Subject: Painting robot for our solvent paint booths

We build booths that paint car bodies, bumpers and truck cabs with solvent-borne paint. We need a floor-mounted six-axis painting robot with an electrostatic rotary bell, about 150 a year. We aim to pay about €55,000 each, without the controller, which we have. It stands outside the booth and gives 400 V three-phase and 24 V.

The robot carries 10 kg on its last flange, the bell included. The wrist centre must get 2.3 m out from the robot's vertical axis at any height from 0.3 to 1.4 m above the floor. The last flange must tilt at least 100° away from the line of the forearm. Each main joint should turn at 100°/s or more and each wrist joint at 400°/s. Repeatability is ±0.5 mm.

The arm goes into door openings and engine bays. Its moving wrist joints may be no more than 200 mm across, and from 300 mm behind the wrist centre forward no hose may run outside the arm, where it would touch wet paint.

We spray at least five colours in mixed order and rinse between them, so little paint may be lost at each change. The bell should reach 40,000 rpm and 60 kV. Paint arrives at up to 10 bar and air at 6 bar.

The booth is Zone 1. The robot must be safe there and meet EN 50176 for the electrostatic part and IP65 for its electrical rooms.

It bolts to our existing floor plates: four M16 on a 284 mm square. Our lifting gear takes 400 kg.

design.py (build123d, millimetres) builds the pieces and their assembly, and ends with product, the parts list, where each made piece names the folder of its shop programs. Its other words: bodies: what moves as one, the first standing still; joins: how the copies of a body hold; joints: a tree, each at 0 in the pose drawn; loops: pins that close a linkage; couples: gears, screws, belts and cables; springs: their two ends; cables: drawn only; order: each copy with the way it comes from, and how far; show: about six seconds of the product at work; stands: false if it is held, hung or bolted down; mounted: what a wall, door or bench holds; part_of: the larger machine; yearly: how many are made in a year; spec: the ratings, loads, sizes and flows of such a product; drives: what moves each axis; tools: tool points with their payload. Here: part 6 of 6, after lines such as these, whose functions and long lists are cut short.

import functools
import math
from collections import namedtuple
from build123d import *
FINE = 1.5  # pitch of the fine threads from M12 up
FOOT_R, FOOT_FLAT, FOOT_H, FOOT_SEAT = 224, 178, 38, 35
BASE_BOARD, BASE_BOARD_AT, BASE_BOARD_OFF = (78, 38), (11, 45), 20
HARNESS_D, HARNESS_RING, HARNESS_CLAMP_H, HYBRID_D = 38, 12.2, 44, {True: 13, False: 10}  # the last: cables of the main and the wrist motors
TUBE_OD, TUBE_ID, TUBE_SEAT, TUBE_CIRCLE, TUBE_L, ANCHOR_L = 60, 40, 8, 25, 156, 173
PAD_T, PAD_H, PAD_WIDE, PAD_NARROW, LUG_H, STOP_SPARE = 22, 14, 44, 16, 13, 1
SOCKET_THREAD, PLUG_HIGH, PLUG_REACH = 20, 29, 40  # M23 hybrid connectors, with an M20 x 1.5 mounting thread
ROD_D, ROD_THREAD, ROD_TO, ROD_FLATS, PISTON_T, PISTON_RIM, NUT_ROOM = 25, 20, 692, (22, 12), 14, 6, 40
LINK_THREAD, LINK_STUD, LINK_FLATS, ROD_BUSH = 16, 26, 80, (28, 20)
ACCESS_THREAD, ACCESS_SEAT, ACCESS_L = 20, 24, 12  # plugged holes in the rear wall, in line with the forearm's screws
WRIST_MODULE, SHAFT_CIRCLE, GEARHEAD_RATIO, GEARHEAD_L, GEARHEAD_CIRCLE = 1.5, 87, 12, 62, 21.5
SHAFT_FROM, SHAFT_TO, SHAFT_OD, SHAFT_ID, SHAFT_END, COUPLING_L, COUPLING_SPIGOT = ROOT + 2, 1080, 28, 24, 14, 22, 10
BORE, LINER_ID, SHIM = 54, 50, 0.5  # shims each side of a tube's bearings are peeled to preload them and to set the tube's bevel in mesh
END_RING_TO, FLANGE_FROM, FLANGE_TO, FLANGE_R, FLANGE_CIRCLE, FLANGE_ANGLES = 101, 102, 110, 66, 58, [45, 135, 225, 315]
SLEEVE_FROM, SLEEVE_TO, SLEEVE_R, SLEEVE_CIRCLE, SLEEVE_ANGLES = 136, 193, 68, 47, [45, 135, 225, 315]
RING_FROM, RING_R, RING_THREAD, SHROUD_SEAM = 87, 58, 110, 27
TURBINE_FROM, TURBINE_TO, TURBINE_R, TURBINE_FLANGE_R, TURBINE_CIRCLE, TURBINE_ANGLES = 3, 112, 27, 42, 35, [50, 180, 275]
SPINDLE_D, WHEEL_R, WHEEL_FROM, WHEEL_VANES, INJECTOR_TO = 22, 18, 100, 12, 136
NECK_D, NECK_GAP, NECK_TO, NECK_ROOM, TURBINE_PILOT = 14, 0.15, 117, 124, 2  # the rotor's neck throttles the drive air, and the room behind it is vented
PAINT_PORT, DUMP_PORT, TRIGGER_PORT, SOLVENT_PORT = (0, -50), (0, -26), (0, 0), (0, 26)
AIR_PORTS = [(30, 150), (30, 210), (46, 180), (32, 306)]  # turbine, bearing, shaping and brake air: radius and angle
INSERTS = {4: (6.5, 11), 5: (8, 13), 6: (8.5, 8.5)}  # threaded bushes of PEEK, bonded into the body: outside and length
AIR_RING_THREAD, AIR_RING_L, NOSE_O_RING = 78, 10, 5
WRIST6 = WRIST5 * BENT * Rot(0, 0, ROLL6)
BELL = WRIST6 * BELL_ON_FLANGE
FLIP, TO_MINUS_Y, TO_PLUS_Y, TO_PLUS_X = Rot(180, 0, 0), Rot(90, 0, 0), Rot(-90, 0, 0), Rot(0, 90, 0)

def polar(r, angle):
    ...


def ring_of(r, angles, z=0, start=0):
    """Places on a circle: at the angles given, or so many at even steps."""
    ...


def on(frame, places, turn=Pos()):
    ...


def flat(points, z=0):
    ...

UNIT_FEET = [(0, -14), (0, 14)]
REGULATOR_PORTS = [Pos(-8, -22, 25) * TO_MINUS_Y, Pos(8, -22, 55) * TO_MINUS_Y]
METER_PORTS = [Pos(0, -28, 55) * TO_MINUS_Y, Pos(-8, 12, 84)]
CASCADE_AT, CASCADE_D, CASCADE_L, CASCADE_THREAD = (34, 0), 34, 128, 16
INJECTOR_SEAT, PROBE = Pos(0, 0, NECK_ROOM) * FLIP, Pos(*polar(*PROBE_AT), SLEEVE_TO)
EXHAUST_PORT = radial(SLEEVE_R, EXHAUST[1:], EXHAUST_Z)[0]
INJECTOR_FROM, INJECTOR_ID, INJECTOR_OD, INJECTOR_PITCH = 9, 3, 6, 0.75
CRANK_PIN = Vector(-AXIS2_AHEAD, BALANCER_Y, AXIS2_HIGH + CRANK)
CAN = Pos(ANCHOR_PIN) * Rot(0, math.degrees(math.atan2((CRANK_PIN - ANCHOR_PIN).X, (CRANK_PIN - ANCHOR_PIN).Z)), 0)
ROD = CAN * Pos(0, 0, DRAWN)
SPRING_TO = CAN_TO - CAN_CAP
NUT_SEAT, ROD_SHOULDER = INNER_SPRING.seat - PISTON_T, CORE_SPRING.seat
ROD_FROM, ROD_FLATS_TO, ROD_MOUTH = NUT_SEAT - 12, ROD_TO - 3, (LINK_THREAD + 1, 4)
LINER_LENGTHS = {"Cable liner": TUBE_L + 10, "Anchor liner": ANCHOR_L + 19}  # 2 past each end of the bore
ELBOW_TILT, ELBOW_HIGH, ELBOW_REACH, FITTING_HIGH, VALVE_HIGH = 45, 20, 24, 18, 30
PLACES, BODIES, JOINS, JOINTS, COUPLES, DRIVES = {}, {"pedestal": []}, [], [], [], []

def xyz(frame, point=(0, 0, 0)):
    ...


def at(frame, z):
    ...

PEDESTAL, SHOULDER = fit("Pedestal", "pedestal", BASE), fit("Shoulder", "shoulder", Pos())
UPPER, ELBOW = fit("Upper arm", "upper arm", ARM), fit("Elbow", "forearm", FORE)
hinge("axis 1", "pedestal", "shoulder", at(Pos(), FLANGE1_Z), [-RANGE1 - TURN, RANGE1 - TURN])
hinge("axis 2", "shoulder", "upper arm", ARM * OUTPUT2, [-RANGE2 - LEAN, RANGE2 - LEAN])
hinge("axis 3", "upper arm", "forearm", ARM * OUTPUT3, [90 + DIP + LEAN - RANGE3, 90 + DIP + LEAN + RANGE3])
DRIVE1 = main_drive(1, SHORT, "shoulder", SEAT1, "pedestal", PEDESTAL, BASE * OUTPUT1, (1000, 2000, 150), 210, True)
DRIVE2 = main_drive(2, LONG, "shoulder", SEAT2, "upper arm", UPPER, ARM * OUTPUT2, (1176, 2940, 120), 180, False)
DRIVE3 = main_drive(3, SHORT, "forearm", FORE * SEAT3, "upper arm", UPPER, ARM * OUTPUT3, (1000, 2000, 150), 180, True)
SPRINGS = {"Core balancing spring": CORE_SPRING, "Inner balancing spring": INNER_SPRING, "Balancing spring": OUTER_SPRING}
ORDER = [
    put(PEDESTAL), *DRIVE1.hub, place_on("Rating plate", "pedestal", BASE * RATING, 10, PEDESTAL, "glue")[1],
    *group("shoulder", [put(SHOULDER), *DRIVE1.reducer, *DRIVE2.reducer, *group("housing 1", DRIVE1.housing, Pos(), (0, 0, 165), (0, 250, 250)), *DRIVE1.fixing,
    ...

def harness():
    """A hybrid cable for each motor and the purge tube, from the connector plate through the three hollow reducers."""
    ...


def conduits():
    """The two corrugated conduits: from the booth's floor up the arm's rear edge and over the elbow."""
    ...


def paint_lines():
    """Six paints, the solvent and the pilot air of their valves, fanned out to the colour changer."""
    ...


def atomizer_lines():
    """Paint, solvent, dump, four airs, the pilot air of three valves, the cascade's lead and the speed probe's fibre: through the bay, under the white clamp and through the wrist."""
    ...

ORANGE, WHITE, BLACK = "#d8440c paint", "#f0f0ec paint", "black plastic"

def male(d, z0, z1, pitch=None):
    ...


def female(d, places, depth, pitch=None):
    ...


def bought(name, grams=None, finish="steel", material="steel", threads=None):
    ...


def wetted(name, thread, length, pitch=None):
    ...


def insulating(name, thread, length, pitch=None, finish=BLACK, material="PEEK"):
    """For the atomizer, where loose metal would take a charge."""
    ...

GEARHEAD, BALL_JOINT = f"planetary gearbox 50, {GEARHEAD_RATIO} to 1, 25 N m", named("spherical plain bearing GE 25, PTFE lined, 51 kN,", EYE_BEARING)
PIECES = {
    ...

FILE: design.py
    "Gearhead case": bought(GEARHEAD, 420, "blackened steel", threads=female(4, on(Pos(0, 0, -GEARHEAD_L), ring_of(GEARHEAD_CIRCLE, 4, start=45), FLIP), 8)),
    "Gearhead input": bought(GEARHEAD, 50), "Gearhead output": bought(GEARHEAD, 230),
    "Encoder magnet": {"bought": "MAGNET 8x3"},  # magnetised across its diameter
    "Cup magnet": bought("ring magnet 22 x 16 x 3, neodymium", 4, "nickel"), "Thrust magnet": bought("ring magnet 37 x 30 x 3, neodymium", 8, "nickel"),
    "Air bush": bought("porous graphite air bearing bush 22 x 30 x 74, 6 bar", 40, "dark grey plastic", "graphite"),
    **{name: {"bought": f"ORING {name[7:]}", "finish": "black rubber", "material": "rubber FKM"} for name in PLACES if name.startswith("O-ring")},
    "Hardened dowel 6x20": bought("hardened dowel pin 6 m6 x 20, steel, ISO 8734", 4.44, "ground steel", "hardened steel, 60 HRC"),
    **{name: bought(f"nylon tube {TUBE_ID} x {HARNESS_D}, cut to {length}", None, "white plastic", "PA6") for name, length in LINER_LENGTHS.items()},
    "Harness clip": bought("adhesive stand-off mount 28 x 28 with its cable tie", None, BLACK, "PA6"),
    "Standoff M2.5x6": bought("male-female hexagon standoff M2.5 x 6", None, "brass", "brass", male(2.5, 0, -4) + female(2.5, [Pos(0, 0, 6)], 5)),
    "Standoff M3x20": bought("male-female hexagon standoff M3 x 20", None, "brass", "brass", male(3, 0, -4) + female(3, [Pos(0, 0, BASE_BOARD_OFF)], 7)),
    "Harness clamp": bought(f"cushioned pipe clamp {HARNESS_D} on an M8 boss", 70, "zinc steel", threads=female(8, [FLIP], 12)),
    "Large washer M12": bought("large washer ISO7093 M12, hardened"), "Thin nut M20": bought("thin nut ISO 8675 M20 x 1.5", threads=female(ROD_THREAD, [Pos(0, 0, 10)], 10, FINE)),
    "Low screw M10x40": bought("low head socket screw DIN 7984 M10 x 40, 10.9", None, "blackened steel", threads=male(10, -8, -40)),
    "Screw plug": bought("screw plug DIN 908 M20 x 1.5, hexagon socket", None, "zinc steel", threads=male(ACCESS_THREAD, 0, 2 - ACCESS_L, FINE)),
    **{f"Shim {size}": bought(f"laminated shim ring for a {size} bore, {SHIM} thick, peels by 0.025", None, "stainless steel", "stainless steel") for size in (85, 116)},
    "Clamp coupling": bought(f"rigid clamp coupling {SHAFT_END} x {SHAFT_END}, keyless, 34 x 50, 100 N m", None, "blackened steel"),
    "Large washer M6": bought("extra large washer ISO7094 M6"), "Rod bush": bought("wrapped bush 25 x 28 x 20, PTFE lined", None, "bronze", "bronze"),

    "Circlip 20": {**bought("shaft circlip DIN 471 20 x 1.2, groove 19 x 1.3", None, "blackened steel", "spring steel"), "flexible": True},
    "Circlip 85": {**bought("bore circlip DIN 472 85 x 3", None, "blackened steel", "spring steel"), "flexible": True},
    "Circlip 116": {**bought("light bore circlip without lugs, 116 x 2.5", None, "blackened steel", "spring steel"), "flexible": True},
    **{name: bought(f"polyurethane buffer {width} x {PAD_T} x {PAD_H}, 95 Shore A", None, "black rubber", "rubber") for name, width in (("Stop pad", PAD_WIDE), ("Small stop pad", PAD_NARROW))},
    **{f"Eye bearing {side} ring": bought(BALL_JOINT, None, "ground steel", "bearing steel") for side in ("inner", "outer")},
    "Floor bolt": {**bought("floor anchor bolt M16, socket head", None, "blackened steel", threads=male(16, -20, -FOOT_SEAT)), "hosted": True},
    "Eye bolt": bought("eye bolt DIN 580 M16", 280, "zinc steel", threads=male(16, 0, -27)),
    "Power socket": bought("bulkhead socket size 10 B, 18 poles and earth, 500 V 16 A", 190, "grey paint", "aluminium"),
    "Signal socket": bought("bulkhead socket size 10 B, 42 poles, 250 V 10 A", 190, "grey paint", "aluminium"),
    "Motor socket": bought("hybrid panel socket M23, 4 power poles 630 V 30 A and 8 signal poles", 45, "nickel", "brass", male(SOCKET_THREAD, 0, -5, FINE)),
    "Motor plug": bought("hybrid cable plug M23, angled, 4 power poles 630 V 30 A and 8 signal poles", 130, "nickel", "brass"),
    "Purge inlet": bought("push-in fitting M12 x 1.5, 6 mm tube, 10 bar", None, "nickel", "brass", male(12, 0, -8, 1.5)),
    "Relief valve": bought("purge outlet valve M20 x 1.5, 5 mbar, with spark arrestor and intrinsically safe flow switch, 150 L/min", None, "nickel", "brass", male(20, 0, -8, FINE)),
    "Pressure switch": bought("pressure switch M12 x 1.5, 2 mbar, intrinsically safe", None, "nickel", "brass", male(12, 0, -8, 1.5)),
    "Push-in fitting": wetted("push-in fitting M10 x 1, 8 mm tube, 16 bar", 10, 10, 1), "Long fitting": insulating("PEEK push-in fitting M10 x 1 x 20, 8 mm tube, 16 bar", 10, 20, 1),
    "Paint elbow": wetted("push-in swivel elbow M10 x 1, 8 mm tube, 16 bar", 10, 10, 1), "Flush valve": wetted("air-piloted 2-way valve M10 x 1, 8 mm tube, 16 bar", 10, 10, 1),
    "Colour valve": wetted("air-piloted colour valve M14 x 1.5, 16 bar", 14, 14, 1.5), "Trigger valve": insulating("PEEK air-piloted trigger valve M12 x 1.5, 16 bar", 12, 24, 1.5),
    "Line valve": insulating("PEEK air-piloted 2-way valve M12 x 1.5, 8 mm tube, 16 bar", 12, 24, 1.5), "Stainless plug M5x6": wetted("stainless sealing plug M5 x 6, hexagon socket", 5, 6),
    "Plastic plug M6x12": bought("acetal sealing plug M6 x 12, hexagon socket", None, BLACK, "acetal (POM)", male(6, 0, -12)),
    "Stainless plug M10x10": wetted("stainless sealing plug M10 x 1 x 10, hexagon socket", 10, 10, 1), "Speed probe": insulating("fibre-optic speed probe M8 x 1, all plastic", 8, 12, 1),
    **{f"Insert M{thread}": bought(f"PEEK threaded bush M{thread}, {outside:g} x {length:g}, for bonding", None, BLACK, "PEEK", female(thread, [Pos(0, 0, -0.2)], length)) for thread, (outside, length) in INSERTS.items()},
    "Plastic screw M4x16": insulating("PEEK socket screw M4 x 16", 4, 16), "Plastic screw M5x50": insulating("PEEK socket screw M5 x 50", 5, 50),
    "Plastic screw M6x8": insulating("nylon button screw M6 x 8", 6, 8, None, "white plastic", "PA6"),
    "Paint regulator": bought("air-piloted paint regulator, 0 to 10 bar", 600, "stainless steel", "stainless steel", female(6, on(Pos(), flat(UNIT_FEET), FLIP), 10) + female(10, REGULATOR_PORTS, 11, 1)),
    "Flow meter": bought("gear flow meter for paint, 0.02 to 2 L/min, fibre-optic pick-up", 1400, "dark grey paint", "stainless steel",
                         female(6, on(Pos(), flat(UNIT_FEET), FLIP), 10) + female(10, METER_PORTS, 11, 1)),
    "High-voltage cascade": bought("potted high-voltage cascade, 70 kV 100 uA", 260, "white plastic", "epoxy", male(CASCADE_THREAD, 0, -2 * CASCADE_THREAD, 1.5))}
THREADS = {
    "Spring link": male(LINK_THREAD, ROD_TO - 3, ROD_TO - LINK_STUD, FINE),
    "Spring rod": female(LINK_THREAD, [Pos(0, 0, ROD_TO - ROD_MOUTH[1])], LINK_STUD + 1 - ROD_MOUTH[1], FINE) + male(ROD_THREAD, ROD_SHOULDER - 4, ROD_FROM, FINE),
    "Spring seat": female(ROD_THREAD, [Pos(0, 0, ROD_SHOULDER - 5)], ROD_SHOULDER - 5 - NUT_SEAT, FINE),
    "Manifold": male(RING_THREAD, SLEEVE_FROM - 4, TURBINE_TO, 1.5) + female(INJECTOR_OD, [INJECTOR_SEAT], INJECTOR_TO - NECK_ROOM + 1, INJECTOR_PITCH),
    "Injector": male(INJECTOR_OD, NECK_ROOM - 1, INJECTOR_TO, INJECTOR_PITCH),
    "Shroud ring": female(RING_THREAD, [Pos(0, 0, SLEEVE_FROM - 0.5)], SLEEVE_FROM - TURBINE_TO + 1.5, 1.5),
    "Shroud": female(AIR_RING_THREAD, [Pos(0, 0, SHROUD_SEAM) * FLIP], AIR_RING_L, 1),
    "Air ring": male(AIR_RING_THREAD, SHROUD_SEAM + 2, SHROUD_SEAM + AIR_RING_L, 1)}
for piece_name, piece_threads in THREADS.items():
    PIECES[piece_name]["threads"] = piece_threads

product = {
    "name": "Six-axis painting robot with an electrostatic rotary bell",
    "yearly": 150,
    "pieces": PIECES,
    "bodies": BODIES,
    "joins": JOINS,
    "joints": JOINTS,
    "couples": COUPLES,
    "drives": DRIVES,
    "loops": [{"between": ["balancer rod", "shoulder"], "at": list(CRANK_PIN), "axis": [0, 1, 0]}],
    "springs": [{"copy": f"{name}-1", "from": ["balancer rod", xyz(at(ROD, spring.seat))], "to": ["balancer tube", xyz(at(CAN, SPRING_TO))]} for name, spring in SPRINGS.items()],
    "tools": [{"on": "Tool flange-1", "at": xyz(at(WRIST6, FLANGE_TO)), "payload_kg": 10}],
    # Supply, all from the controller and the supply box beside it, outside the booth. The controller's purge unit reads the pressure switch and the outlet's flow switch, each by its own lead and
    # intrinsically safe barrier, and lets no rail but the intrinsically safe 3.6 V into the housings until 150 L/min have flowed for 4 minutes (six changes of their 100 L); under 2 mbar it drops all the others.
    #   Power socket, 18 poles, its earth on a stud of its own: six servo amplifiers with their fuses and thermal overload protection, 400 V three-phase; 19 A peak for motor 2, 11 A for motors 1 and 3, 4 A for each wrist motor.
    #   Signal socket, 42 poles: 24 V, 4 A for the brakes, through the 5 A fuse of the base board, and a release input for each brake;
    #     5 V, 0.6 A from the supply box and six RS-485 pairs for the encoder boards; 3.6 V, 10 mA from the same box, intrinsically safe and always on, for their turn counters.
    #   24 V, 2 A for the cascade, by its own lead in the small conduit; the fibres of the bell's speed probe and of the flow meter, which close the loops of turbine and brake air and of the regulator.
    # Each motor's hybrid cable carries 11 wires to its plug: phases and earth (1.5 mm2; wrist 0.5), the brake's pair and the encoder's five. Inside its cap the three phases,
    # the brake's two wires and the encoder's cable go on; the earth is bonded to the socket's shell.
    # A brake opens only when its own amplifier holds the axis and sets that input, or while its own release button at the controller is held.
    # The stop circuit (the buttons at the booth, its doors, the purge unit) has two force-guided contactors in series in each of the 400 V, the brakes' 24 V and the cascade's 24 V,
    # and shuts the paint off: a stop closes every brake and ends the high voltage, and a restart finds the brakes closed.
    "cables": harness() + conduits() + paint_lines() + atomizer_lines(),
    "order": ORDER,
    "show": [{"move": {"axis 1": -30, "axis 2": -30, "axis 3": 32, "axis 4": 20, "axis 5": -15, "axis 6": -10, "bell": 720}, "seconds": 1.2},
             {"move": {"axis 1": 35, "axis 4": -25, "axis 5": 20, "axis 6": 15, "bell": 1440}, "seconds": 1.2},
             {"move": {"axis 2": -55, "axis 3": 62, "bell": 1800}, "seconds": 0.7},
             {"move": {"axis 1": -30, "axis 4": 20, "axis 5": -15, "axis 6": -10, "bell": 2520}, "seconds": 1.2},
             {"move": {"axis 1": 0, "axis 2": -40, "axis 3": 70, "axis 4": -60, "axis 5": 50, "axis 6": 100, "bell": 3240}, "seconds": 1},
             {"move": {"axis 2": 0, "axis 3": 0, "axis 4": 0, "axis 5": 0, "axis 6": 0, "bell": 3960}, "seconds": 1.2}],
    "stands": False,
    "mounted": ["Pedestal-1"],
    "part_of": "paint booth",
    "spec": {"grams": 295000, "volts": 400, "watts": 4500, "ip": 65,
             "flows": [{"of": "air", "bar": 6, "in": xyz(BELL, (*polar(*AIR_PORTS[0]), SLEEVE_TO + FITTING_HIGH - 2)), "out": xyz(BELL * EXHAUST_PORT, (0, 0, -2)), "bore": 3},
                       {"of": "paint", "bar": 10, "in": xyz(BELL, (*PAINT_PORT, SLEEVE_TO + FITTING_HIGH - 2)), "out": xyz(BELL, (0, 0, INJECTOR_FROM + 1)), "bore": 2.5}]}}
